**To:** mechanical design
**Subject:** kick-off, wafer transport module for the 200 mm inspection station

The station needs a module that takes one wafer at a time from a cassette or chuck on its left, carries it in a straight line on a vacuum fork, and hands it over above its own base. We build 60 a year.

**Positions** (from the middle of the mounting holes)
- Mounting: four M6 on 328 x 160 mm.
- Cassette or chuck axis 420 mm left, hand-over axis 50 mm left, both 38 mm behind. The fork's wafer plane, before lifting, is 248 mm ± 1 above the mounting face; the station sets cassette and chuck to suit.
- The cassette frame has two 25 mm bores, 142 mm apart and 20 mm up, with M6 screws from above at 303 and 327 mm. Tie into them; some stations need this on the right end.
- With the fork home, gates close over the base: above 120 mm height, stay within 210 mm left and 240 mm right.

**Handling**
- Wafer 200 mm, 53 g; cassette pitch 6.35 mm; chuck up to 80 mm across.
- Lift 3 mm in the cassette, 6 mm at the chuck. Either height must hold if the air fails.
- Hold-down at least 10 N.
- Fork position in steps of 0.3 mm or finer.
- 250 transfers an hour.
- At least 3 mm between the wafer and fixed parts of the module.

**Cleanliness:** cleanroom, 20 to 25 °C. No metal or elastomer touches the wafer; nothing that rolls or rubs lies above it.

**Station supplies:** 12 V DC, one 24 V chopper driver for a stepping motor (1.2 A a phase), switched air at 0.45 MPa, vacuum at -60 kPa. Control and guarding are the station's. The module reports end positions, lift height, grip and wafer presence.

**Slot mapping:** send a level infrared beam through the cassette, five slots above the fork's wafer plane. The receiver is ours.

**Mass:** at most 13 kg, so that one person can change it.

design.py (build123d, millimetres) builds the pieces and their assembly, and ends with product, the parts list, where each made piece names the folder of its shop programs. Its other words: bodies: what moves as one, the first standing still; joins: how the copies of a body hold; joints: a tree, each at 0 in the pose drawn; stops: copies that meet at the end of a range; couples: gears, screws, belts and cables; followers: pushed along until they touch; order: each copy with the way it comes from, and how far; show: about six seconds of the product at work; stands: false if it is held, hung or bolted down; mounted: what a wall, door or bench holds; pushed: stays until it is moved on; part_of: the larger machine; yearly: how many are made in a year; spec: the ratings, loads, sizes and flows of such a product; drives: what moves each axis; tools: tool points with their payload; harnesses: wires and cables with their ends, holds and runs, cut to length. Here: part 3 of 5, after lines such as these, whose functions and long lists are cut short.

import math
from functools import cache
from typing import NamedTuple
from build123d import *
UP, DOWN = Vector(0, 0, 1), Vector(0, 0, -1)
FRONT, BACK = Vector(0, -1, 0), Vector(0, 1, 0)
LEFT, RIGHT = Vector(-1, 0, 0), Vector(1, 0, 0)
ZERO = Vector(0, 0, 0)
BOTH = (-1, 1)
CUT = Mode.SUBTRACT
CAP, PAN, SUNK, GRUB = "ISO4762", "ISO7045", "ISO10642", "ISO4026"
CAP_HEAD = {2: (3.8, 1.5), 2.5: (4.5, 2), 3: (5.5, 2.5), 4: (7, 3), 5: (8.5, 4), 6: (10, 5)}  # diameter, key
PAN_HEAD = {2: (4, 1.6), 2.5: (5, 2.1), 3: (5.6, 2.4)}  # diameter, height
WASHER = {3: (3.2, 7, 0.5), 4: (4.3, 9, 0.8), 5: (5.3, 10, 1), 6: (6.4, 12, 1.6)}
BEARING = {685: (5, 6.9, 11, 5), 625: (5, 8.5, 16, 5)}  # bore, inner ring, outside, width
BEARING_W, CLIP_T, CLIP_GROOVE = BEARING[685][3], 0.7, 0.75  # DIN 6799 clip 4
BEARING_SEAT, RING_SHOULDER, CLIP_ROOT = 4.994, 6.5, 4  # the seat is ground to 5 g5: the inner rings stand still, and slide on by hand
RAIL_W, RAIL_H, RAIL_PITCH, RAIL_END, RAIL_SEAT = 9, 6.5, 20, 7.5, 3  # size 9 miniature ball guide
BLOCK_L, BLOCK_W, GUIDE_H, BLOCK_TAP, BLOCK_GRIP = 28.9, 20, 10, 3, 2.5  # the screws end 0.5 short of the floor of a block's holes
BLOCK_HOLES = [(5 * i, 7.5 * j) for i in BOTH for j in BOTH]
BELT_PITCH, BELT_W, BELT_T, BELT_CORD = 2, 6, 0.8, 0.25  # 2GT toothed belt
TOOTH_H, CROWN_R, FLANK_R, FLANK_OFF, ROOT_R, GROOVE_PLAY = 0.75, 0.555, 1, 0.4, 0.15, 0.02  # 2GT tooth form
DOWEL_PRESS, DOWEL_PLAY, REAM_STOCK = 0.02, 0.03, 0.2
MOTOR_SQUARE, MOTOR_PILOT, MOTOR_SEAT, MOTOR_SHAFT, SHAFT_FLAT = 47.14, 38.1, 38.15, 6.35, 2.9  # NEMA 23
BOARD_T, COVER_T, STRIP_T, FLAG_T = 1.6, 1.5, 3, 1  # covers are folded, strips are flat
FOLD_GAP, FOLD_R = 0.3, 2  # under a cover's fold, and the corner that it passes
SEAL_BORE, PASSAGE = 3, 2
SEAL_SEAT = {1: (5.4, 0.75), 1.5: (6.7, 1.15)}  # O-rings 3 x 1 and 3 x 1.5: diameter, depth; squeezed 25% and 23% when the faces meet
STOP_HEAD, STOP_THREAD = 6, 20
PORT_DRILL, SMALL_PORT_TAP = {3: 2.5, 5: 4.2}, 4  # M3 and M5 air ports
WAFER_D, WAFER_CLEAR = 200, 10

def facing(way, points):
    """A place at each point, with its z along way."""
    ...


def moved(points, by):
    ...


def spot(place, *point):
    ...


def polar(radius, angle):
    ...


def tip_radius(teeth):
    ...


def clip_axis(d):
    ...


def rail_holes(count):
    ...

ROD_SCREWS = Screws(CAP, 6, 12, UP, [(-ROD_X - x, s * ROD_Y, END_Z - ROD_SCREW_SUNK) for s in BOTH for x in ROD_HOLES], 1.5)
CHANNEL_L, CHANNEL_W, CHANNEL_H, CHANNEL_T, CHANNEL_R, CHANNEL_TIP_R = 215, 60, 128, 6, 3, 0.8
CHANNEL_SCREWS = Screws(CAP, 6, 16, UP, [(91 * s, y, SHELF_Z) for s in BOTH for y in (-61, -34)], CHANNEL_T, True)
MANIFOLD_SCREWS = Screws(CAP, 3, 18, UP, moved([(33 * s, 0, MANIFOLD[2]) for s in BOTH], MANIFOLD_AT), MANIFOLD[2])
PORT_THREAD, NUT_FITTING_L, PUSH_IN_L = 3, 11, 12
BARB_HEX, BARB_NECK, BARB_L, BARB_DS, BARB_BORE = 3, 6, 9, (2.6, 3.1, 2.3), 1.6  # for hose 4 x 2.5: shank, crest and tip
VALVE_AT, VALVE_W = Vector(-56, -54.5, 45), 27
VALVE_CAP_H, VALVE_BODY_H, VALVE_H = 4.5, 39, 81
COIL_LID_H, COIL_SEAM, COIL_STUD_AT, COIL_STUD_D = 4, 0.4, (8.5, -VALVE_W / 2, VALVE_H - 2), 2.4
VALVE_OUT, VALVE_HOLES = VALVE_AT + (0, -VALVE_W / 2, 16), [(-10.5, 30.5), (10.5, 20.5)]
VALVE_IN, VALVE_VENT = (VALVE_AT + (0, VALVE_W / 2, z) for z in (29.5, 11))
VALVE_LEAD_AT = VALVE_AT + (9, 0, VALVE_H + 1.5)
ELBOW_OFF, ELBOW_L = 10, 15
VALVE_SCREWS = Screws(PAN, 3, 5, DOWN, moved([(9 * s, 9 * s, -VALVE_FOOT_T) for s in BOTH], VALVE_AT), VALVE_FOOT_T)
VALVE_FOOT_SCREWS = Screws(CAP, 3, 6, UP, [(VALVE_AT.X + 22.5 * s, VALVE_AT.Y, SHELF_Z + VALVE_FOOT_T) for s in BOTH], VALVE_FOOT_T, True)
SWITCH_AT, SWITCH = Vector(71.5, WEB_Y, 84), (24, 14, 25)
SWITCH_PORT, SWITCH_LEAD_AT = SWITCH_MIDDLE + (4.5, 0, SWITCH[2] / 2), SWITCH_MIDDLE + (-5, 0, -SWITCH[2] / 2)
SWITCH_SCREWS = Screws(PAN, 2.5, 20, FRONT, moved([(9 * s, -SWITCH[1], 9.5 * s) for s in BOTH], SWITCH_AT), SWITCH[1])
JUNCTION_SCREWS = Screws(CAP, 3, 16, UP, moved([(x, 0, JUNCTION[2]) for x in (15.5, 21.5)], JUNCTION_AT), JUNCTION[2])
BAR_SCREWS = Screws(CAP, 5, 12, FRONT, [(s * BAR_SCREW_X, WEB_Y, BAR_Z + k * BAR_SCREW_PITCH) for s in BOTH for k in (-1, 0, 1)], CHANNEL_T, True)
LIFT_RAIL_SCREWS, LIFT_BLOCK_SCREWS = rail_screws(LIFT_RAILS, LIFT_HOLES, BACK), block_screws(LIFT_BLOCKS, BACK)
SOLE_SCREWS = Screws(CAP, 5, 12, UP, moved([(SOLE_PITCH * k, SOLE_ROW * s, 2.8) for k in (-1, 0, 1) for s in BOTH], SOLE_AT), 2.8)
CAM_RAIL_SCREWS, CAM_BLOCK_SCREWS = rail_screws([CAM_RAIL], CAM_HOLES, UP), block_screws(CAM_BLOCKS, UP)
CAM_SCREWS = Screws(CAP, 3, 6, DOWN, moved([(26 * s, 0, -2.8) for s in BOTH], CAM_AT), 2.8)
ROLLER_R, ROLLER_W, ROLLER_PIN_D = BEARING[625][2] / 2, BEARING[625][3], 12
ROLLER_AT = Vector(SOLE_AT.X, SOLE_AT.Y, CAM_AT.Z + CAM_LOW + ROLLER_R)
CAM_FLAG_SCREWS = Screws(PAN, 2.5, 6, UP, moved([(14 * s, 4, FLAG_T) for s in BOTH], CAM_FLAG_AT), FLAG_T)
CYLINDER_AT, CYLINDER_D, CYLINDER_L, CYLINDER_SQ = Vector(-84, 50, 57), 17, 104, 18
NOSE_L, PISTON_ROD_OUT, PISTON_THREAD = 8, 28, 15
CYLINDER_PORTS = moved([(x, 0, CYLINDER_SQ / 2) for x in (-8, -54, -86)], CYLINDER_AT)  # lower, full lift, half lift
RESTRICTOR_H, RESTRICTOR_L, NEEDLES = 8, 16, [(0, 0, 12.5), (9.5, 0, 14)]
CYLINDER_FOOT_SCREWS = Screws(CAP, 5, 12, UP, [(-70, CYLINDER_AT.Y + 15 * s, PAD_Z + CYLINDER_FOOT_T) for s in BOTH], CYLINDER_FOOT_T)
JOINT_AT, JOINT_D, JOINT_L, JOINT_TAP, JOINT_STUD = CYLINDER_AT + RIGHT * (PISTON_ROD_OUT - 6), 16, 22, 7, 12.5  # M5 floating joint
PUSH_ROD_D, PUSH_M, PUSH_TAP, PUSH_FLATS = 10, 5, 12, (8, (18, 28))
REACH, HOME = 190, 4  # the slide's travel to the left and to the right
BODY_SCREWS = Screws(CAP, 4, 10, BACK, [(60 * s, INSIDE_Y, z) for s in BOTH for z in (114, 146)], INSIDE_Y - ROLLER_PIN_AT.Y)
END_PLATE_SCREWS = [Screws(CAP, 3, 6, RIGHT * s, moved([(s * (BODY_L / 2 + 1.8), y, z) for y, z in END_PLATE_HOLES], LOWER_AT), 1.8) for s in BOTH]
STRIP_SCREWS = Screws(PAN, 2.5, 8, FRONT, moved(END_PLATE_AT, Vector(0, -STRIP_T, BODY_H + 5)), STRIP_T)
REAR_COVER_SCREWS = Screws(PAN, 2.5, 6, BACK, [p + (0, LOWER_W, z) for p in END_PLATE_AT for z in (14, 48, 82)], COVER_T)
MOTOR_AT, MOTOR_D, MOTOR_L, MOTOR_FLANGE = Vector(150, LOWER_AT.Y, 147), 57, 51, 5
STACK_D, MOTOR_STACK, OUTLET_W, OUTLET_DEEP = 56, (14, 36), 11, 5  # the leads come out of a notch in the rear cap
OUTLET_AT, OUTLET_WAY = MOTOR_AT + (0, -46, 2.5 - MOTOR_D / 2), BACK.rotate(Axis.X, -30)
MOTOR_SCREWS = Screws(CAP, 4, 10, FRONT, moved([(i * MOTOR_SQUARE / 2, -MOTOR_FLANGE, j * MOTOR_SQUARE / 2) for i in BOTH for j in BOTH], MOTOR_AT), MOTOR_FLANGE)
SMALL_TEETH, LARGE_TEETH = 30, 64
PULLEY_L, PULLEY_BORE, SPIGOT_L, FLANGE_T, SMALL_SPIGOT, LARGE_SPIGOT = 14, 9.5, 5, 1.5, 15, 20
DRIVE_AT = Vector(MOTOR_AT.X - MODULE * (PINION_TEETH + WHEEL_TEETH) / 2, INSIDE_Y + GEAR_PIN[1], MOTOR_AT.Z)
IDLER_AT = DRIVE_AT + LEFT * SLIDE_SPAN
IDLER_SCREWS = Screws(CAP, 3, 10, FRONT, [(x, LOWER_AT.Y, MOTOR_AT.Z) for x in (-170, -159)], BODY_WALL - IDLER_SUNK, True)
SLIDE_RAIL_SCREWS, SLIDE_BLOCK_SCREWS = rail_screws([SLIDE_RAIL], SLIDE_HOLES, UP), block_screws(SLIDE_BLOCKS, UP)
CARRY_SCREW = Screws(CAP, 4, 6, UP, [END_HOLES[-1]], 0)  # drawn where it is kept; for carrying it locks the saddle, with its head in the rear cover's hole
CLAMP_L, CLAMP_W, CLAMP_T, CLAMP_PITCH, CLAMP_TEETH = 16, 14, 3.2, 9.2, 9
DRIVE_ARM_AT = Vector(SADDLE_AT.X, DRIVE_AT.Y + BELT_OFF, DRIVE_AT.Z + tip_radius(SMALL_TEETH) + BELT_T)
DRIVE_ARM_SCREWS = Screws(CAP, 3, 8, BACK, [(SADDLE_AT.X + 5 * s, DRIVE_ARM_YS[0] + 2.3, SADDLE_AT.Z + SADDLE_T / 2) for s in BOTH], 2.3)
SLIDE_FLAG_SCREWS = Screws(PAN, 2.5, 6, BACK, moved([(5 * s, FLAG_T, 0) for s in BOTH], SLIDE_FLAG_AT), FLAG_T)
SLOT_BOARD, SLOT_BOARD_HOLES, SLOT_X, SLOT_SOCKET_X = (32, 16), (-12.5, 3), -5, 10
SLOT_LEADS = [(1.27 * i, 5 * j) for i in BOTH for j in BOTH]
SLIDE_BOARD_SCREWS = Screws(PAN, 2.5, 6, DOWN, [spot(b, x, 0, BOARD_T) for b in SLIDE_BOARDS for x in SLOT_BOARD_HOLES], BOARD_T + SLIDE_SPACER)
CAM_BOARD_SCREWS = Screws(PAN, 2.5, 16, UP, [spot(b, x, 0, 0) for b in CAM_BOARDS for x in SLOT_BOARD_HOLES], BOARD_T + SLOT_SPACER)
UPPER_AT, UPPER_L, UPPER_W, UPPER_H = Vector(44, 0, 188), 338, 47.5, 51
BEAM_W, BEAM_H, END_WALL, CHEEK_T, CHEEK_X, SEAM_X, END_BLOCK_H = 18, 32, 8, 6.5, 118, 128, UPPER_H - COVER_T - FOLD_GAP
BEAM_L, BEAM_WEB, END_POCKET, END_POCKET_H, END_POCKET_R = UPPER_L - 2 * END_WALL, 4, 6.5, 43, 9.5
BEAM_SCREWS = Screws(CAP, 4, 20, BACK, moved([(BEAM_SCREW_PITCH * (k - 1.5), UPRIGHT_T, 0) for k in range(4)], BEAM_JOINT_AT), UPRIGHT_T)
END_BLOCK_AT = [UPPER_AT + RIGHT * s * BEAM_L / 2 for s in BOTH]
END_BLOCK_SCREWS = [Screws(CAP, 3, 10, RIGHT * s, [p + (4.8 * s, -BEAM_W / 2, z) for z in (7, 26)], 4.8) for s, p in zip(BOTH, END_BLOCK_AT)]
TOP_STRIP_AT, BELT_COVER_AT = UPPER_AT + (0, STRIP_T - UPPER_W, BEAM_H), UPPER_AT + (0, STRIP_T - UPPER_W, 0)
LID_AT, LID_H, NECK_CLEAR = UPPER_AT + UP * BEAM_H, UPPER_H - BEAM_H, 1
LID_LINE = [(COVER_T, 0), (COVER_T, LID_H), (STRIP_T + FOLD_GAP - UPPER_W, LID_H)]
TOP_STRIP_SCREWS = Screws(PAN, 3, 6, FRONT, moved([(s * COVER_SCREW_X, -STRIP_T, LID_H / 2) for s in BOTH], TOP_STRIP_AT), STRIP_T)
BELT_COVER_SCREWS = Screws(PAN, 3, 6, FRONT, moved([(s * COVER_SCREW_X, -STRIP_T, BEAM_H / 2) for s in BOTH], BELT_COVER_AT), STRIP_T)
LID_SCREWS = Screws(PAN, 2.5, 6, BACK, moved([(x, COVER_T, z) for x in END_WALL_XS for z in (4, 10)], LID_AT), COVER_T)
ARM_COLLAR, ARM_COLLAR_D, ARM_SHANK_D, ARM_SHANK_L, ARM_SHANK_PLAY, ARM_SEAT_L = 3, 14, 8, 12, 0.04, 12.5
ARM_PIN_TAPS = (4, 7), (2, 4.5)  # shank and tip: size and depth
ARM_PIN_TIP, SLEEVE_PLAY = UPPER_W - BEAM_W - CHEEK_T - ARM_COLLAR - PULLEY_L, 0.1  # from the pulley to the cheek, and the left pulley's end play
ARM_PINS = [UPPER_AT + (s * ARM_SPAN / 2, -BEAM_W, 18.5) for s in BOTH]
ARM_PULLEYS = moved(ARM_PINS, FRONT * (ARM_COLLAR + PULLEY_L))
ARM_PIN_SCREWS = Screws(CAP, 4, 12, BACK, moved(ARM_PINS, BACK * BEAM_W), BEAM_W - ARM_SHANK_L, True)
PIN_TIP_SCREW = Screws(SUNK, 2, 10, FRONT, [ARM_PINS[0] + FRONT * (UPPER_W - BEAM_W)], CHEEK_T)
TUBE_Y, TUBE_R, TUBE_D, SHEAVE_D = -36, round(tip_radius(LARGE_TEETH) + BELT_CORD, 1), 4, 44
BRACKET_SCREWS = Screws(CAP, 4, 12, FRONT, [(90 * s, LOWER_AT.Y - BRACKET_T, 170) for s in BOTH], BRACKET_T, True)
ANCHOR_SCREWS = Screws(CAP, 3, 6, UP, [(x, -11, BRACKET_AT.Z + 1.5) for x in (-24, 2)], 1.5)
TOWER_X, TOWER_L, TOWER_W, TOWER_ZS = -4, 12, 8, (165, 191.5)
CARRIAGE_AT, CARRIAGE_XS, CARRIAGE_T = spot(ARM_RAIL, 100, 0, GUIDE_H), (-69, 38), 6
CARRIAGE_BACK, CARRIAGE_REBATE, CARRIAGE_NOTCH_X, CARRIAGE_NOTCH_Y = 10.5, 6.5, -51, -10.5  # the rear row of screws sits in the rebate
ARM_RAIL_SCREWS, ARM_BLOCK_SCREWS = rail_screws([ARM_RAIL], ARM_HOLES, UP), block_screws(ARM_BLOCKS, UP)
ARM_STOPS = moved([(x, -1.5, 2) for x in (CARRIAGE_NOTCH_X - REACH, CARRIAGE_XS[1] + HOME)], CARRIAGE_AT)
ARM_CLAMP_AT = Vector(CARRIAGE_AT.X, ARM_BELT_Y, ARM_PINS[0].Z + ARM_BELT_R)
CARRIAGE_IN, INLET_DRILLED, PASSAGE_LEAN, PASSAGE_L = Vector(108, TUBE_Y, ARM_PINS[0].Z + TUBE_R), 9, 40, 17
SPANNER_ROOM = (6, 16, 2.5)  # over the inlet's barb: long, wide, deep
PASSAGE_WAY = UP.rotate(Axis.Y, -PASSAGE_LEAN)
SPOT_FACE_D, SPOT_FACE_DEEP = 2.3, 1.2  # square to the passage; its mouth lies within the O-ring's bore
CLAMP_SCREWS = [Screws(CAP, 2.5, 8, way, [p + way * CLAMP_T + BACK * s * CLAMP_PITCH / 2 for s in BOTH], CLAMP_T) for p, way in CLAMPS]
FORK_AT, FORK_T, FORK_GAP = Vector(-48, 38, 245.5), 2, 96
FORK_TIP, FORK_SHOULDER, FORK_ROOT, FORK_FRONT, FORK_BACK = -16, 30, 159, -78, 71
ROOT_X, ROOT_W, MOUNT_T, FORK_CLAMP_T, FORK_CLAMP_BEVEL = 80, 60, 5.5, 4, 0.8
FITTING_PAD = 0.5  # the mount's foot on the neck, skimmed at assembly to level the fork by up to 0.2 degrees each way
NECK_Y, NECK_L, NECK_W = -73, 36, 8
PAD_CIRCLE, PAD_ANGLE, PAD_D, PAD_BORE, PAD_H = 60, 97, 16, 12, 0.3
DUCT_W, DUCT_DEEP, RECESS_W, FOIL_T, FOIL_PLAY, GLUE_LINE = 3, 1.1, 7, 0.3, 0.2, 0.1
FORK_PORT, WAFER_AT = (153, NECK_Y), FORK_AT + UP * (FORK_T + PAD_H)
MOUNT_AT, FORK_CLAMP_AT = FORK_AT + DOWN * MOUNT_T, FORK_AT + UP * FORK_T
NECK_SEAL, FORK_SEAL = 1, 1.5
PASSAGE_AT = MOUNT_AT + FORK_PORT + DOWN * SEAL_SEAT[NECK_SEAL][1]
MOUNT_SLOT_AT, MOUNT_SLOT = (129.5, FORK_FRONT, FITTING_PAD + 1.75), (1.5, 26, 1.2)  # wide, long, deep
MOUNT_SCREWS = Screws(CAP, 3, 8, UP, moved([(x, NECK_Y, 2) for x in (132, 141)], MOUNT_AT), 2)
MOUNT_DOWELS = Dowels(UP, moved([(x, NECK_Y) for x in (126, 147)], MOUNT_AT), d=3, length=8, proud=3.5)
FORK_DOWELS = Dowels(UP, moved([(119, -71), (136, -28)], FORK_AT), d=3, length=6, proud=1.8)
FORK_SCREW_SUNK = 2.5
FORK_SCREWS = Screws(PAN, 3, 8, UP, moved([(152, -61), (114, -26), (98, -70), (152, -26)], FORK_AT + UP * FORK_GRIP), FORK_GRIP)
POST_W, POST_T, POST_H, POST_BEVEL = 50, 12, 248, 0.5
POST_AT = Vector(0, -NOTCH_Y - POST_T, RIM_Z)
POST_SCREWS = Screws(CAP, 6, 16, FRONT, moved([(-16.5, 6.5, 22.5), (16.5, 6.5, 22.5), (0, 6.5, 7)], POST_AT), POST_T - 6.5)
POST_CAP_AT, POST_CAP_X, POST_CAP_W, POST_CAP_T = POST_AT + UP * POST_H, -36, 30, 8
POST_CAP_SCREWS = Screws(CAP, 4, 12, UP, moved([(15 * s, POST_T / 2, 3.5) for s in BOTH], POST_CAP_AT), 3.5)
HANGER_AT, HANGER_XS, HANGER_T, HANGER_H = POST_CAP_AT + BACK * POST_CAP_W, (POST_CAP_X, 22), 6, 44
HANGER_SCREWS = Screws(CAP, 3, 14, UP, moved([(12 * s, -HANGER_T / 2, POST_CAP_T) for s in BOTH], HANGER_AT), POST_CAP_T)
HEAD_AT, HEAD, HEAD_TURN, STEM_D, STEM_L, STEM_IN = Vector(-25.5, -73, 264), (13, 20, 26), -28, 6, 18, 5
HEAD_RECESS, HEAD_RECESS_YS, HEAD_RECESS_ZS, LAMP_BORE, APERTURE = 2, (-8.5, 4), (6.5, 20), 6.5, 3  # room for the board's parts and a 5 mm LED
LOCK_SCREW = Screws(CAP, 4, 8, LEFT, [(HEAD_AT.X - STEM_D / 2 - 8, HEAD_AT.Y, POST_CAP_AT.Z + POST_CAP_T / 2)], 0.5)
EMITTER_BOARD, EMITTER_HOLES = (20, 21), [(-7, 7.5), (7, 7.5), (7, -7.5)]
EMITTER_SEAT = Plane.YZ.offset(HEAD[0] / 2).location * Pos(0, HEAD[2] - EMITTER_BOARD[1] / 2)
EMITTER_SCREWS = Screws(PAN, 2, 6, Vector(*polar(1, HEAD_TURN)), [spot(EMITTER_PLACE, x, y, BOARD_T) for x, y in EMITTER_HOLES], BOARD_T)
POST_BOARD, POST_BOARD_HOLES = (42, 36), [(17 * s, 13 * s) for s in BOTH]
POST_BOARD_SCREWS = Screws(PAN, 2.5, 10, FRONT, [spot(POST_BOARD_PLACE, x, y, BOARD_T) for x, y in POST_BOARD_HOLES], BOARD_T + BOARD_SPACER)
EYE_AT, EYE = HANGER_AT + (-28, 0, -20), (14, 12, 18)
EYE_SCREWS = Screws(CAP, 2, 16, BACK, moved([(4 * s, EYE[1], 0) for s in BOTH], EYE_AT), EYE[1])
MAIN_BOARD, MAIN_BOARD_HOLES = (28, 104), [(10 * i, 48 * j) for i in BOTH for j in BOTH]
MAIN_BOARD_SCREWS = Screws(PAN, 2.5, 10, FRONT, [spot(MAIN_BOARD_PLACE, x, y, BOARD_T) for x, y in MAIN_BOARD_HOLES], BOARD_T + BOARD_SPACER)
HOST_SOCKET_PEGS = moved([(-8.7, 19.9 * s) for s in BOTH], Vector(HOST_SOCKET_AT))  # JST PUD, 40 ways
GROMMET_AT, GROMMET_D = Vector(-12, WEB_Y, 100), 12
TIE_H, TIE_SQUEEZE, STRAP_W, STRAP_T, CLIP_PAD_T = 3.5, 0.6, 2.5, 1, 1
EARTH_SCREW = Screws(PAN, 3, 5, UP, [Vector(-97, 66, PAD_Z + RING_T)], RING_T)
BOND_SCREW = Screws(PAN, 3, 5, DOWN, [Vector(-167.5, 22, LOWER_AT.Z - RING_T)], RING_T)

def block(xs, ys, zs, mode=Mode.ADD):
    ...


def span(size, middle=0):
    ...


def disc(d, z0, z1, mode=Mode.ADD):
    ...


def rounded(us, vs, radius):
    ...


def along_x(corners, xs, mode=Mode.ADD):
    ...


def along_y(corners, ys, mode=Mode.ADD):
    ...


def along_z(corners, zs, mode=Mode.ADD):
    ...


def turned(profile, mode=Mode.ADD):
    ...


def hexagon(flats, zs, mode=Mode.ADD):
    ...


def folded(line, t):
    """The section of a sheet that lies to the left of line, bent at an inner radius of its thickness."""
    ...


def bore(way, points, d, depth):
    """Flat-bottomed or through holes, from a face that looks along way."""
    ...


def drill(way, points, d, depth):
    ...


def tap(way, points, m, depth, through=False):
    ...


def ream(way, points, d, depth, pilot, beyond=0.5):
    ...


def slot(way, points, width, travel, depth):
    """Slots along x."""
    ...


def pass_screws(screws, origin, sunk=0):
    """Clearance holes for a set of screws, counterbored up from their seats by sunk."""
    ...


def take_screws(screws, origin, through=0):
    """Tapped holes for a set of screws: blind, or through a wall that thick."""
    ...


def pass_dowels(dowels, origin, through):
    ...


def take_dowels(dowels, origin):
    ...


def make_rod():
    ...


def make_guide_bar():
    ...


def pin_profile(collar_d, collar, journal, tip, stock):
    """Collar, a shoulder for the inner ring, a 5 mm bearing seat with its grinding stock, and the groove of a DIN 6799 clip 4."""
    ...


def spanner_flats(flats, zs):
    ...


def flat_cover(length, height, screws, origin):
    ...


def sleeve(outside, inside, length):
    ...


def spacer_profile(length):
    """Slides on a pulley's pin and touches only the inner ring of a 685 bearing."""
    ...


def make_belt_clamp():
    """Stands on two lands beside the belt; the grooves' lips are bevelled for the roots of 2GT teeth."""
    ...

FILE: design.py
def end_block(side):
    """The end wall and the cheek in front of a pulley, rebated for the covers."""
    s, origin = BOTH[side], END_BLOCK_AT[side]
    rebate, inside = STRIP_T - UPPER_W, CHEEK_T - UPPER_W
    with BuildPart() as end:
        along_x([(rebate, 0), (0, 0), (0, END_BLOCK_H, FOLD_R), (rebate, END_BLOCK_H)], (0, s * END_WALL))
        block((s * (CHEEK_X - BEAM_L / 2), 0), (rebate, inside), (0, END_BLOCK_H))
        block((s * (SEAM_X - BEAM_L / 2), s * END_WALL), (-UPPER_W, rebate), (0, BEAM_H))
        along_x(rounded((inside, -BEAM_W), (-10, END_POCKET_H), END_POCKET_R), (0, s * END_POCKET), CUT)
        pass_screws(END_BLOCK_SCREWS[side], origin, END_WALL)
        for screws in (TOP_STRIP_SCREWS, BELT_COVER_SCREWS):
            take_screws(screws, origin, CHEEK_T - STRIP_T)
        take_screws(LID_SCREWS, origin)
        stop = ARM_STOPS[side] - origin
        tap(LEFT * s, [(0, stop.Y, stop.Z)], 4, END_WALL, True)
        if s < 0:
            pass_screws(PIN_TIP_SCREW, origin)
    return end.part


def make_left_end_block():
    return end_block(0)


def make_right_end_block():
    return end_block(1)


def make_belt_cover():
    return flat_cover(2 * SEAM_X - 1, BEAM_H - 0.2, BELT_COVER_SCREWS, BELT_COVER_AT)


def make_top_strip():
    return flat_cover(UPPER_L, LID_H, TOP_STRIP_SCREWS, TOP_STRIP_AT)


def lid_notch():
    """Two corners of the gap between lid and top strip, in which the carriage's neck runs."""
    x, y = CARRIAGE_AT.X + CARRIAGE_XS[0] - LID_AT.X, FORK_AT.Y + NECK_Y + NECK_W / 2 - LID_AT.Y
    return (x - REACH - NECK_CLEAR, LID_LINE[-1][0], LID_H - COVER_T), (x + NECK_L + HOME + NECK_CLEAR, y + NECK_CLEAR, LID_H)


def make_lid():
    """Draws out backward from under the fork."""
    with BuildPart() as lid:
        along_x(folded(LID_LINE, COVER_T), span(UPPER_L))
        block(*zip(*lid_notch()), CUT)
        pass_screws(LID_SCREWS, LID_AT)
    return lid.part


def arm_pin_profile(stock=0):
    shank = (ARM_SHANK_D - ARM_SHANK_PLAY) / 2
    return [(0, -ARM_SHANK_L), (shank - 0.5, -ARM_SHANK_L), (shank, 0.5 - ARM_SHANK_L), (shank, 0)] + pin_profile(ARM_COLLAR_D, ARM_COLLAR, PULLEY_L, ARM_PIN_TIP, stock)


def make_arm_pin():
    profile = arm_pin_profile()
    with BuildPart() as pin:
        turned(profile)
        for way, (_, z), hole in zip((DOWN, UP), (profile[0], profile[-1]), ARM_PIN_TAPS):
            tap(way, [(0, 0, z)], *hole)
    return pin.part


def pin_sleeve_profile():
    return spacer_profile(ARM_PIN_TIP - SLEEVE_PLAY)


def make_pin_sleeve():
    """Keeps the left arm pulley on its pin: it lies inside the sheave, between the bearing and the end block's cheek."""
    with BuildPart() as ring:
        turned(pin_sleeve_profile())
    return ring.part


def tube_sheave_profile():
    (near, far), floor, hole, lip = span(TUBE_D + 1.6, TUBE_Y - ARM_PULLEYS[0].Y), TUBE_R - TUBE_D / 2, LARGE_SPIGOT / 2, SHEAVE_D / 2
    return [(hole, near - 1.6), (lip, near - 1.6), (lip, near - 0.8), (floor, near), (floor, far),
            (lip, SPIGOT_L - FLANGE_T), (lip, SPIGOT_L), (hole + 0.3, SPIGOT_L), (hole, SPIGOT_L - 0.3)]


def make_tube_sheave():
    """Turns with the left arm pulley and carries the vacuum tube at the belt's radius."""
    with BuildPart() as sheave:
        turned(tube_sheave_profile())
    return sheave.part


def carriage_blank():
    front, port = FORK_AT.Y + FORK_FRONT - CARRIAGE_AT.Y, MOUNT_AT + FORK_PORT - CARRIAGE_AT
    inlet, pad = CARRIAGE_IN - CARRIAGE_AT, ARM_CLAMP_AT - CARRIAGE_AT
    (left, right), back = CARRIAGE_XS, CARRIAGE_BACK
    with BuildPart() as carriage:
        along_z([(left, front), (right, front), (right, back), (CARRIAGE_NOTCH_X, back), (CARRIAGE_NOTCH_X, CARRIAGE_NOTCH_Y, 4.5), (left, CARRIAGE_NOTCH_Y)], (0, CARRIAGE_T))
        block((left, left + NECK_L), span(NECK_W, port.Y), (CARRIAGE_T, port.Z))
        block((inlet.X, inlet.X + TOWER_L), span(TOWER_W, inlet.Y), (inlet.Z - 4, 0))
        block(span(CLAMP_L), span(CLAMP_W, pad.Y), (pad.Z, 0))
        block((left, right), (back - CARRIAGE_REBATE, back), (BLOCK_GRIP, CARRIAGE_T), CUT)
        along_z(rounded((inlet.X - SPANNER_ROOM[0], inlet.X), span(SPANNER_ROOM[1], inlet.Y), 2), (0, SPANNER_ROOM[2]), CUT)
        pass_screws(ARM_BLOCK_SCREWS, CARRIAGE_AT, CARRIAGE_T)
        take_screws(CLAMP_SCREWS[2], CARRIAGE_AT)
        take_screws(MOUNT_SCREWS, CARRIAGE_AT, port.Z)
        take_dowels(MOUNT_DOWELS, CARRIAGE_AT)
        tap(LEFT, [inlet], 3, SMALL_PORT_TAP, True)  # M3 port
        drill(LEFT, [inlet], PORT_DRILL[3], INLET_DRILLED)
        bore(UP, [port], *SEAL_SEAT[NECK_SEAL])
    return carriage.part


def make_carriage():
    """A slanted passage joins the tube's port to the seal on the neck."""
    mouth = [PASSAGE_AT + PASSAGE_WAY - CARRIAGE_AT]
    with BuildPart() as carriage:
        add(carriage_blank())
        bore(PASSAGE_WAY, mouth, SPOT_FACE_D, SPOT_FACE_DEEP + 1)
        drill(PASSAGE_WAY, mouth, PASSAGE, PASSAGE_L + 1)
    return carriage.part


# ================================================================ fork
def root_plate(z0, z1):
    """The plan of mount and clamp, which stay clear of the wafer."""
    front = FORK_FRONT
    along_z([(ROOT_X, front), (FORK_ROOT, front, 1), (FORK_ROOT, front + ROOT_W, 3), (ROOT_X, front + ROOT_W)], (z0, z1))
    disc(WAFER_D + 2 * WAFER_CLEAR, z0, z1, CUT)


def make_fork_mount():
    port = [(*FORK_PORT, MOUNT_T)]
    with BuildPart() as mount:
        root_plate(FITTING_PAD, MOUNT_T)
        block((FORK_ROOT - NECK_L, FORK_ROOT), span(NECK_W, NECK_Y), (0, FITTING_PAD))
        slot(FRONT, [MOUNT_SLOT_AT], *MOUNT_SLOT)
        pass_screws(MOUNT_SCREWS, MOUNT_AT, MOUNT_T)
        pass_dowels(MOUNT_DOWELS, MOUNT_AT, MOUNT_T)
        take_screws(FORK_SCREWS, MOUNT_AT, MOUNT_T)
        bore(UP, moved(FORK_DOWELS.seats, -MOUNT_AT), FORK_DOWELS.tight, MOUNT_T)
        bore(UP, port, PASSAGE, MOUNT_T)
        bore(UP, port, *SEAL_SEAT[FORK_SEAL])
    return mount.part


def make_fork_clamp():
    with BuildPart() as clamp:
        root_plate(0, FORK_CLAMP_T)
        chamfer(clamp.edges().group_by(Axis.Z)[-1], FORK_CLAMP_BEVEL)
        pass_screws(FORK_SCREWS, FORK_CLAMP_AT, FORK_SCREW_SUNK)
    return clamp.part


def duct_outline(width):
    """An arc under the three pads, and a branch to the port."""
    start = Vector(FORK_PORT).normalized() * PAD_CIRCLE
    with BuildSketch() as sketch:
        with BuildLine(mode=Mode.PRIVATE):
            arc = CenterArc((0, 0), PAD_CIRCLE, -PAD_ANGLE, 2 * PAD_ANGLE)
        SlotArc(arc, width)
        SlotCenterPoint((start + FORK_PORT) / 2, FORK_PORT, width)
    return sketch.sketch


def make_fork(stock=0):
    """End effector for wafer 200: 2.3 thick over its pads; stock is lapped from the pads and ground from the dowel holes."""
    inner = FORK_GAP / 2
    pads = [(*polar(PAD_CIRCLE, k * PAD_ANGLE), FORK_T) for k in (-1, 0, 1)]
    with BuildPart() as fork:
        along_z([(FORK_TIP, FORK_FRONT, 2), (FORK_ROOT, FORK_FRONT, 1), (FORK_ROOT, FORK_FRONT + ROOT_W, 3), (FORK_SHOULDER, FORK_BACK, 30), (FORK_TIP, FORK_BACK, 2),
                 (FORK_TIP, inner, 5), (0, inner), (0, -inner), (FORK_TIP, -inner, 5)], (0, FORK_T))
        disc(FORK_GAP, 0, FORK_T, CUT)
        with Locations(*pads):
            disc(PAD_D, 0, PAD_H + stock)
            disc(PAD_BORE, 0, PAD_H + stock, CUT)
        extrude(duct_outline(RECESS_W), FOIL_T + GLUE_LINE, dir=UP, mode=CUT)
        extrude(duct_outline(DUCT_W), DUCT_DEEP, dir=UP, mode=CUT)
        bore(UP, pads, PASSAGE, FORK_T)
        pass_screws(FORK_SCREWS, FORK_AT)
        bore(DOWN, moved(FORK_DOWELS.seats, -FORK_AT), FORK_DOWELS.free - 2 * stock, FORK_T)
    return fork.part


def make_duct_cover():
    """Flush with the fork's underside: both lie on a lapped magnetic plate while the epoxy cures."""
    with BuildPart() as cover:
        extrude(duct_outline(RECESS_W - 2 * FOIL_PLAY), FOIL_T, dir=UP)
        bore(DOWN, [FORK_PORT], PASSAGE, FOIL_T)
    return cover.part


# ================================================================ post and boards
def make_post():
    with BuildPart() as post:
        block(span(POST_W), (0, POST_T), (0, POST_H))
        chamfer(post.edges().filter_by(Axis.Y, reverse=True), POST_BEVEL)
        pass_screws(POST_SCREWS, POST_AT, POST_T)
        take_screws(POST_CAP_SCREWS, POST_AT)
    return post.part


def make_post_cap():
    stem = HEAD_AT - POST_CAP_AT
    with BuildPart() as cap:
        block((POST_CAP_X, POST_W / 2), (0, POST_CAP_W), (0, POST_CAP_T))
        pass_screws(POST_CAP_SCREWS, POST_CAP_AT, POST_CAP_T)
        pass_screws(HANGER_SCREWS, POST_CAP_AT)
        bore(UP, [(stem.X, stem.Y, POST_CAP_T)], STEM_D + DOWEL_PLAY, POST_CAP_T)
        take_screws(LOCK_SCREW, POST_CAP_AT, stem.X - POST_CAP_X)
    return cap.part


def make_sensor_plate():
    with BuildPart() as plate:
        block(HANGER_XS, (-HANGER_T, 0), (-HANGER_H, 0))
        take_screws(HANGER_SCREWS, HANGER_AT)
        for screws in (POST_BOARD_SCREWS, EYE_SCREWS):
            take_screws(screws, HANGER_AT, HANGER_T)
    return plate.part


def make_emitter_head():
    length, width, height = HEAD
    lamp = EMITTER_SEAT.position
    with BuildPart() as head:
        block(span(length), span(width), (0, height))
        ream(DOWN, [ZERO], STEM_D - DOWEL_PRESS, STEM_IN, STEM_D - REAM_STOCK)
        along_x(rounded(HEAD_RECESS_YS, HEAD_RECESS_ZS, 2), (lamp.X - HEAD_RECESS, lamp.X), CUT)
        bore(RIGHT, [lamp], LAMP_BORE, length - 2)
        bore(RIGHT, [lamp], APERTURE, length)
        tap(RIGHT, [spot(EMITTER_SEAT, x, y, 0) for x, y in EMITTER_HOLES], 2, 5)
    return head.part


def bare_board(size, holes, d):
    along_z(rounded(span(size[0]), span(size[1]), 1), (0, BOARD_T))
    bore(DOWN, holes, d, BOARD_T)


def make_slot_board():
    with BuildPart() as board:
        bare_board(SLOT_BOARD, [(x, 0) for x in SLOT_BOARD_HOLES], 2.7)
        bore(DOWN, [(SLOT_X + x, y) for x, y in SLOT_LEADS], 0.8, BOARD_T)
    return board.part


def make_emitter_board():
    with BuildPart() as board:
        bare_board(EMITTER_BOARD, EMITTER_HOLES, 2.2)
    return board.part


def make_post_board():
    with BuildPart() as board:
        bare_board(POST_BOARD, POST_BOARD_HOLES, 2.7)
    return board.part


def make_junction_board():
    with BuildPart() as board:
        bare_board(MAIN_BOARD, MAIN_BOARD_HOLES, 2.7)
        bore(DOWN, HOST_SOCKET_PEGS, 1.65, BOARD_T)
    return board.part


# ================================================================ bought parts
@cache
def make_screw(kind, m, length):
    lead = 0.12 * m
    shank = [(0, -length), (m / 2 - lead, -length), (m / 2, lead - length)]
    with BuildPart() as screw:
        if kind == CAP:
            d, key = CAP_HEAD[m]
            turned(shank + [(m / 2, 0), (d / 2, 0), (d / 2, 0.9 * m), (0.45 * d, m), (0, m)])
            hexagon(key, (0.45 * m, m), CUT)
        elif kind == PAN:
            d, h = PAN_HEAD[m]
            turned(shank + [(m / 2, 0), (d / 2, 0), (d / 2, h, 0.6 * h), (0, h)])
            for size in ((m, 0.22 * m), (0.22 * m, m)):
                block(span(size[0]), span(size[1]), (0.4 * h, h), CUT)
        elif kind == SUNK:
            turned(shank + [(m / 2, -0.62 * m), (1.12 * m, 0), (0, 0)])
            hexagon({2: 1.3, 3: 2}[m], (-0.44 * m, 0), CUT)
        else:
            turned(shank + [(m / 2, 0), (0, 0)])
            hexagon(m / 2, (-0.52 * m, 0), CUT)
    return screw.part


@cache
def make_washer(m):
    inside, outside, t = WASHER[m]
    return sleeve(outside, inside, t)


@cache
def make_spacer(length):
    return sleeve(5, 2.7, length)


@cache
def make_nut(m, flats, height):
    corner = flats / math.sqrt(3) + 0.05
    with BuildPart() as nut:
        hexagon(flats, (0, height))
        turned([(m / 2, 0), (0.49 * flats, 0), (corner, 0.2 * height), (corner, 0.8 * height), (0.49 * flats, height), (m / 2, height)], Mode.INTERSECT)
    return nut.part


@cache
def make_e_clip():
    zs = span(CLIP_T, CLIP_GROOVE / 2)
    with BuildPart() as clip:
        disc(9, *zs)
        disc(CLIP_ROOT, *zs, CUT)
        block((0, 5), span(3.3), zs, CUT)
    return clip.part


@cache
def make_inner_ring(number):
    inside, ring, _, width = BEARING[number]
    return sleeve(ring, inside, width)


@cache
def make_outer_ring(number):
    _, ring, outside, width = BEARING[number]
    r = outside / 2
    with BuildPart() as outer:
        turned([(ring / 2 + 0.05, 0), (r - 0.2, 0), (r, 0.2), (r, width - 0.2), (r - 0.2, width), (ring / 2 + 0.05, width)])
    return outer.part


@cache
def make_dowel(d, length):
    r, lead = d / 2, d / 10
    with BuildPart() as pin:
        turned([(0, 0), (r - lead, 0), (r, lead), (r, length - lead), (r - lead, length), (0, length)])
    return pin.part


def make_o_ring(cord):
    with BuildPart() as ring:
        Torus((SEAL_BORE + cord) / 2, cord / 2)
    return ring.part


def rail_section(play):
    w, h = RAIL_W / 2 + play, RAIL_H + play
    side = [(w, 0), (w, 3.6), (w - 0.8, 4.4), (w, 5.2), (w, h)]
    return side + [(-y, z) for y, z in reversed(side)]


@cache
def make_rail(count):
    holes = [(x, 0, RAIL_H) for x in rail_holes(count)]
    with BuildPart() as rail:
        along_x(rail_section(0), span((count - 1) * RAIL_PITCH + 2 * RAIL_END))
        bore(UP, holes, 3.5, RAIL_H)
        bore(UP, holes, 6, RAIL_H - RAIL_SEAT)
    return rail.part


@cache
def make_guide_block():
    with BuildPart() as runner:
        block(span(19), span(BLOCK_W), (2, GUIDE_H))
        block(span(BLOCK_L - 1.6), span(BLOCK_W - 0.6), (2.2, GUIDE_H - 0.4))  # ball returns
        block(span(BLOCK_L), span(BLOCK_W - 1.6), (2.4, GUIDE_H - 0.8))  # wipers
        for s in BOTH:
            bore(RIGHT * s, [(s * BLOCK_L / 2, 0, 8)], 1.2, 4)  # grease hole
        along_x(rail_section(0.03), span(BLOCK_L), CUT)
        bore(UP, [(x, y, GUIDE_H) for x, y in BLOCK_HOLES], 3, BLOCK_TAP)
    return runner.part


@cache
def make_stop_bolt():
    """The urethane tip's face is at z = 0."""
    end = -STOP_HEAD - STOP_THREAD
    with BuildPart() as bolt:
        turned([(0, end), (1.5, end), (2, end + 0.5), (2, -3), (3, -3), (3, 0, 1), (0, 0)])
        hexagon(7, (-STOP_HEAD, -3))
    return bolt.part

def make_belt(teeth, centres, first=0):  # each tooth is drawn as its crown circle
    """A toothed belt round two like pulleys; first: from the start of a straight run to its first tooth."""
    r, wrap = tip_radius(teeth), teeth * BELT_PITCH / 2
    ways = [first + BELT_PITCH * k for k in range(round((centres + wrap) / BELT_PITCH))]
    half = [Vector(polar(r - TOOTH_H + CROWN_R, 180 * max(way - centres, 0) / wrap - 90)) + RIGHT * (min(way, centres) - centres / 2) for way in ways]
    with BuildPart() as belt:
        with BuildSketch():
            SlotCenterToCenter(centres, 2 * (r + BELT_T))
            SlotCenterToCenter(centres, 2 * r, mode=CUT)
            with Locations(*[tooth * s for tooth in half for s in BOTH]):
                Circle(CROWN_R)
        extrude(amount=BELT_W / 2, both=True)
    return belt.part


def make_motor_case():
    r, (near, far) = MOTOR_D / 2, MOTOR_STACK
    with BuildPart() as case:
        turned([(0, 1.6), (MOTOR_PILOT / 2, 1.6), (MOTOR_PILOT / 2, 0), (r - 0.5, 0), (r - 0.5, -MOTOR_FLANGE), (r, -MOTOR_FLANGE), (r, -near), (STACK_D / 2, -near), (STACK_D / 2, -far), (r, -far),
                (r, -MOTOR_L, 1.2), (r - 2, -MOTOR_L), (r - 2, 0.3 - MOTOR_L), (5, 0.3 - MOTOR_L), (5, 0.8 - MOTOR_L), (0, 0.8 - MOTOR_L)])
        along_z(rounded(span(MOTOR_D), span(MOTOR_D), 5), (-MOTOR_FLANGE, 0))
        along_y(rounded(span(OUTLET_W), (OUTLET_AT.Y - MOTOR_AT.Y - 1, -far), 1.5), (r - OUTLET_DEEP, r), CUT)
        with GridLocations(MOTOR_SQUARE, MOTOR_SQUARE, 2, 2):
            disc(5, -MOTOR_FLANGE, 0, CUT)
        disc(MOTOR_SHAFT + 0.05, -40, 1.6, CUT)
    return case.part


def make_motor_shaft():
    with BuildPart() as shaft:
        disc(MOTOR_SHAFT - 0.01, -39.9, 20.6)
        block((SHAFT_FLAT, 4), span(8), (5, 20.6), CUT)
        block(span(8), (SHAFT_FLAT, 4), (5, 20.6), CUT)
    return shaft.part


def make_cylinder_body():
    ports = moved(CYLINDER_PORTS, -CYLINDER_AT)
    with BuildPart() as body:
        with Locations(Rot(0, 90, 0)):
            disc(CYLINDER_D, -CYLINDER_L, 0)
            disc(10, 0, NOSE_L)
        chamfer(body.edges().group_by(Axis.X)[0], 1)
        for port in ports[:2]:
            along_x(rounded(span(CYLINDER_SQ), span(CYLINDER_SQ), 3), span(16, port.X))
        with Locations(ports[2]):
            disc(9, -CYLINDER_SQ / 2, 0)
        bore(UP, ports, 5, 4)
        bore(RIGHT, [(NOSE_L, 0, 0)], 5.06, 52)
    return body.part


def make_piston_rod():
    with BuildPart() as rod:
        turned([(0, -43), (2.5, -43), (2.5, PISTON_ROD_OUT - 0.6), (1.9, PISTON_ROD_OUT), (0, PISTON_ROD_OUT)])
    return rod.part


def make_floating_joint():  # its ball and socket are drawn as one body
    r, stud, end = JOINT_D / 2, PUSH_M / 2, JOINT_L + JOINT_STUD
    with BuildPart() as joint:
        turned([(0, 0), (3.4, 0), (3.4, 11), (r, 11, 1), (r, JOINT_L, 1), (stud, JOINT_L), (stud, end - 0.6), (stud - 0.6, end), (0, end)])
        hexagon(7, (0, 5))
        spanner_flats(JOINT_D - 2, (JOINT_L - 6, JOINT_L))
        bore(DOWN, [ZERO], PUSH_M, JOINT_TAP)
    return joint.part


@cache
def make_nut_fitting(orifice=0):
    with BuildPart() as fitting:
        turned([(1.25, -PORT_THREAD), (2.5, -PORT_THREAD), (2.5, 0), (3.5, 0), (3.5, 1.5), (3.8, 1.5), (3.8, NUT_FITTING_L, 0.5), (1.25, NUT_FITTING_L)])
        hexagon(8, (1.5, 6))
        if orifice:
            disc(3, -PORT_THREAD, 1 - PORT_THREAD)
            disc(orifice, -PORT_THREAD, 0, CUT)
    return fitting.part


@cache
def make_barb(m):
    shank, crest, tip = (d / 2 for d in BARB_DS)
    with BuildPart() as barb:
        turned([(0, -PORT_THREAD), (m / 2, -PORT_THREAD), (m / 2, 0), (shank, 0), (shank, BARB_NECK), (crest, BARB_NECK), (tip, BARB_L), (0, BARB_L)])
        hexagon(m + 2, (0, BARB_HEX))
        disc(BARB_BORE, -PORT_THREAD, BARB_L, CUT)
    return barb.part


@cache
def make_push_in():
    top = PUSH_IN_L
    with BuildPart() as fitting:
        turned([(1.25, -PORT_THREAD), (2.5, -PORT_THREAD), (2.5, 0), (5, 0), (5, top - 3), (4, top - 3), (4, top - 1.5), (6, top - 1.5), (6, top, 0.6), (3.6, top), (3, top - 0.6), (3, 2), (1.25, 2)])
    return fitting.part


def make_vent_filter():
    """Cleans the air that the valve lets into the fork."""
    with BuildPart() as breather:
        disc(5, -PORT_THREAD, 0)
        hexagon(7, (0, 2.5))
        disc(2.5, -PORT_THREAD, 1, CUT)
        disc(5, 2, 2.5, CUT)
    return breather.part


def swivel(height, length, hose):
    """The body of an M5 elbow fitting; the hose leaves along +x."""
    disc(5, -PORT_THREAD, 0)
    hexagon(8, (0, 2.5))
    turned([(0, 2.5), (4.5, 2.5), (4.5, height + 4.5, 2), (0, height + 4.5)])
    with Locations(Location((0, 0, height), (0, 90, 0))):
        disc(hose + 1.5, 0, 5)
        disc(hose + 4.5, 5, length - 2.5)
        disc(hose + 2, length - 2.5, length - 1)
        disc(hose + 4.5, length - 1, length)
        disc(2.4, 0, length, CUT)
    disc(2.6, -PORT_THREAD, height + 1.5, CUT)


@cache
def make_elbow():
    with BuildPart() as elbow:
        swivel(ELBOW_OFF, ELBOW_L, 6)
    return elbow.part


@cache
def make_restrictor(hose):
    """One needle meters the air in, the other meters it out."""
    with BuildPart() as restrictor:
        swivel(RESTRICTOR_H, RESTRICTOR_L, hose)
        with Locations(NEEDLES[1]):
            disc(7, -4.5, 0)
        with BuildSketch(*[Plane(needle) for needle in NEEDLES]):  # lock nuts
            RegularPolygon(2.75, 6, major_radius=False)
        extrude(amount=1.5)
        with Locations(*NEEDLES):
            disc(3, 1.5, 3)
            block(span(3), span(0.6), (2.2, 3), CUT)
    return restrictor.part


def make_valve_cap():
    with BuildPart() as cap:
        along_z(rounded(span(VALVE_W), span(VALVE_W), 1), (0, VALVE_CAP_H))
        take_screws(VALVE_SCREWS, VALVE_AT, VALVE_CAP_H)
    return cap.part


def make_valve_body():
    outlet, inlet, vent = moved([VALVE_OUT, VALVE_IN, VALVE_VENT], -VALVE_AT)
    with BuildPart() as body:
        block(span(VALVE_W), span(VALVE_W), (VALVE_CAP_H, VALVE_BODY_H))
        chamfer(body.edges().group_by(Axis.Z)[-1], 1)
        bore(FRONT, [(x, outlet.Y, z) for x, z in VALVE_HOLES], 4.2, VALVE_W)
        for way, port in ((FRONT, outlet), (BACK, inlet), (BACK, vent)):
            bore(way, [port], 5, 4)
            bore(way, [port], 2.5, VALVE_W / 2)
        disc(6, vent.Z - 2, inlet.Z + 2, CUT)
    return body.part


def make_valve_coil():
    with BuildPart() as coil:
        along_z(rounded(span(VALVE_W - 1), span(VALVE_W - 1), 2), (VALVE_BODY_H, VALVE_H))
        chamfer(coil.edges().group_by(Axis.Z)[-1], 0.8)
        for width, mode in ((VALVE_W, CUT), (VALVE_W - 2, Mode.ADD)):  # the seam under its lid
            along_z(rounded(span(width), span(width), 2), span(COIL_SEAM, VALVE_H - COIL_LID_H), mode)
        with Locations(*facing(BACK, [COIL_STUD_AT])):  # the lid's rivet
            disc(COIL_STUD_D, 0, 2)
        along_y(rounded(span(24), (VALVE_BODY_H + 2, VALVE_BODY_H + 25), 2), (-VALVE_W / 2, 0))  # rating plate
        with Locations(VALVE_LEAD_AT - VALVE_AT):
            disc(4.5, -2, 0)
    return coil.part


def make_vacuum_switch():
    width, depth, height = SWITCH
    with BuildPart() as switch:
        along_y(rounded(span(width), span(height), 1.5), (-depth, 0))
        pass_screws(SWITCH_SCREWS, SWITCH_AT)
        bore(UP, [SWITCH_PORT - SWITCH_AT], 3, 4)
        bore(FRONT, [(0, -depth, 7)], 3.5, 1)  # lamp
        with Locations((-5, -depth / 2, height / 2)):
            disc(3.5, 0, 6)  # setting stem
    return switch.part


def make_switch_nipple(d, length):
    with BuildPart() as nipple:
        hexagon(7, (0, 3))
        turned([(0, 3), (d / 2, 3), (d / 2, length - 6), (d / 2 - 0.8, length), (0, length)])
    return nipple.part


@cache
def make_slot_sensor():
    with BuildPart() as sensor:
        along_x([(-6.9, 0), (6.9, 0), (6.9, 10.8), (2.5, 10.8), (2.5, 3), (-2.5, 3), (-2.5, 10.8), (-6.9, 10.8)], span(6.4))
        with Locations(*SLOT_LEADS):
            disc(0.7, -2.6, 0)
    return sensor.part


def make_wafer_sensor():
    width, depth, height = EYE
    with BuildPart() as sensor:
        along_y(rounded(span(width), span(height), 1), (0, depth))
        pass_screws(EYE_SCREWS, EYE_AT)
        bore(UP, [(2.5 * s, depth - 3, height / 2) for s in BOTH], 4, 0.5)
    return sensor.part


def make_cable_clip(d):  # its latch is left out
    """A self-adhesive pad and a saddle that closes round a bundle d across."""
    side, top = d / 2 + 1.3, clip_axis(d) + d / 2 + 1
    with BuildPart() as clip:
        along_z(rounded(span(2 * side + 6), span(19), 1), (0, CLIP_PAD_T))
        along_y([(-side, CLIP_PAD_T), (side, CLIP_PAD_T), (side, top, side - 1), (-side, top, side - 1)], span(6))
        bore(FRONT, [(0, -3, clip_axis(d))], d, 6)
    return clip.part


def make_lead_clip():  # its latch is left out
    with BuildPart() as clip:
        along_z(rounded(span(25), span(22), 1), (0, 2))
        along_y([(-12, 2), (12, 2), (12, 15, 10), (-12, 15, 10)], span(9))
        along_y([(-9.5, 4), (9.5, 4), (9.5, 12.5, 7.5), (-9.5, 12.5, 7.5)], span(9), CUT)
    return clip.part


@cache
def make_tie_mount():
    with BuildPart() as mount:
        along_z(rounded(span(12), span(12), 1), (0, 1))
        block(span(7), span(4), (1, TIE_H))
        block(span(4), span(4), (1, TIE_H - 1), CUT)
    return mount.part


def make_cable_tie(d, beside=0):
    """Drawn tight round d, and round a bundle that lies beside it toward -y; the head is on +x."""
    r, small = d / 2, beside / 2
    with BuildPart() as tie:
        block((r, r + 3), span(4), span(4))
        for t, mode in ((STRAP_T, Mode.ADD), (0, CUT)):
            disc(d + 2 * t, *span(STRAP_W), mode)
            if beside:
                lean = math.degrees(math.asin((r - small) / (r + small)))
                (x, y), (u, v) = polar(r + t, -lean), polar(small + t, -lean)
                along_z([(x, y), (u, v - r - small), (-u, v - r - small), (-x, y)], span(STRAP_W), mode)
                with Locations((0, -r - small)):
                    disc(beside + 2 * t, *span(STRAP_W), mode)
    return tie.part


def make_grommet():
    r, t = GROMMET_D / 2, CHANNEL_T
    with BuildPart() as grommet:
        turned([(r - 1.5, 1.5, 1), (r + 1.5, 1.5, 1), (r + 1.5, 0), (r, 0), (r, -t), (r + 1.5, -t), (r + 1.5, -t - 1.5, 1), (r - 1.5, -t - 1.5, 1)])
    return grommet.part


def make_plug(size, columns, pitch):
    """A two-row crimp housing; the wires enter at x = 0."""
    length, width, height = size
    with BuildPart() as plug:
        along_x(rounded(span(width), (0, height), 0.8), (0, length))
        for s in BOTH:
            along_z([(0.25 * length, s * width / 2), (0.35 * length, s * (width / 2 + 2)), (0.65 * length, s * width / 2)], span(4, height / 2))
        bore(RIGHT, [(length, pitch * (k - (columns - 1) / 2), (height + s * pitch) / 2) for k in range(columns) for s in BOTH], 0.7 * pitch, length / 2)
    return plug.part


def make_open_clip():
    with BuildPart() as clip:
        along_z(rounded(span(30), span(24), 1), (0, 3))
        along_y([(-11, 3), (-3, 3), (-3, 10), (-5, 10), (-5, 5), (-9, 5), (-9, 10), (-11, 10)], span(10))
        along_y(folded([(7, 2), (13, 13), (9, 23), (-5, 25), (-11, 18)], 1.6), span(10))
    return clip.part


# ================================================================ assembly
def put(part, way, points):
    return [place * part for place in facing(way, points)]


def screws(group):
    return put(make_screw(group.kind, group.m, group.length), group.out, moved(group.seats, group.out * group.lift))


def washers(group):
    return put(make_washer(group.m), group.out, group.seats)


def dowel_pins(group):
    return put(make_dowel(group.d, group.length), group.out, moved(group.seats, group.out * (group.proud - group.length)))


def stop_bolts(tips):
    return [facing(LEFT * s, [tip])[0] * make_stop_bolt() for s, tip in zip(BOTH, tips)]


def stop_nuts(tips, walls):
    return [facing(LEFT * s, [(x, tip.Y, tip.Z)])[0] * make_nut(4, 7, 2) for s, tip, x in zip(BOTH, tips, walls)]


# Each pulley's place, with z running from its pin's collar to the tip: drive, idler, left arm, right arm.
HUBS = facing(BACK, [DRIVE_AT, IDLER_AT]) + facing(FRONT, moved(ARM_PINS, FRONT * ARM_COLLAR))
ROLLER_PLACE = facing(BACK, [ROLLER_AT + FRONT * ROLLER_W / 2])[0]
FIRST_TOOTH = (DRIVE_ARM_AT.X - IDLER_AT.X) % BELT_PITCH  # one tooth of the slide belt lies in the middle of its clamp
SLIDE_PULLEY_TURN = Rot(0, 0, 360 * FIRST_TOOTH / (SMALL_TEETH * BELT_PITCH) - 90)
RESTRICTOR_TURNS = (235, 275, 305)

SCREW_SETS = {
    "Rod screw": ROD_SCREWS, "Channel screw": CHANNEL_SCREWS, "Manifold screw": MANIFOLD_SCREWS, "Valve screw": VALVE_SCREWS,
    "Valve foot screw": VALVE_FOOT_SCREWS, "Switch screw": SWITCH_SCREWS, "Junction screw": JUNCTION_SCREWS, "Bar screw": BAR_SCREWS,
    "Lift rail screw": LIFT_RAIL_SCREWS, "Lift block screw": LIFT_BLOCK_SCREWS, "Sole screw": SOLE_SCREWS, "Cam rail screw": CAM_RAIL_SCREWS,
    "Cam block screw": CAM_BLOCK_SCREWS, "Cam screw": CAM_SCREWS, "Cam flag screw": CAM_FLAG_SCREWS, "Cam board screw": CAM_BOARD_SCREWS,
    "Cylinder foot screw": CYLINDER_FOOT_SCREWS, "Body screw": BODY_SCREWS, "Left plate screw": END_PLATE_SCREWS[0],
    "Right plate screw": END_PLATE_SCREWS[1], "Lower strip screw": STRIP_SCREWS, "Rear cover screw": REAR_COVER_SCREWS, "Motor screw": MOTOR_SCREWS,
    "Idler screw": IDLER_SCREWS, "Slide rail screw": SLIDE_RAIL_SCREWS, "Slide block screw": SLIDE_BLOCK_SCREWS, "Drive arm screw": DRIVE_ARM_SCREWS,
    "Slide flag screw": SLIDE_FLAG_SCREWS, "Slide board screw": SLIDE_BOARD_SCREWS, "Slide clamp screw": CLAMP_SCREWS[0],
    "Anchor clamp screw": CLAMP_SCREWS[1], "Arm clamp screw": CLAMP_SCREWS[2], "Bracket screw": BRACKET_SCREWS, "Anchor screw": ANCHOR_SCREWS,
    "Beam screw": BEAM_SCREWS, "Left block screw": END_BLOCK_SCREWS[0], "Right block screw": END_BLOCK_SCREWS[1], "Top strip screw": TOP_STRIP_SCREWS,
    "Belt cover screw": BELT_COVER_SCREWS, "Lid screw": LID_SCREWS, "Arm pin screw": ARM_PIN_SCREWS,
    "Pin tip screw": PIN_TIP_SCREW, "Arm rail screw": ARM_RAIL_SCREWS, "Arm block screw": ARM_BLOCK_SCREWS, "Mount screw": MOUNT_SCREWS,
    "Fork screw": FORK_SCREWS, "Post screw": POST_SCREWS, "Post cap screw": POST_CAP_SCREWS, "Sensor plate screw": HANGER_SCREWS,
    "Lock screw": LOCK_SCREW, "Emitter screw": EMITTER_SCREWS, "Post board screw": POST_BOARD_SCREWS, "Wafer sensor screw": EYE_SCREWS,
    "Junction board screw": MAIN_BOARD_SCREWS, "Earth screw": EARTH_SCREW, "Bond screw": BOND_SCREW, "Carry screw": CARRY_SCREW,
}

if __name__ == "__main__":
    rod, guide_bar, slot_board, belt_clamp, arm_pin = make_rod(), make_guide_bar(), make_slot_board(), make_belt_clamp(), make_arm_pin()
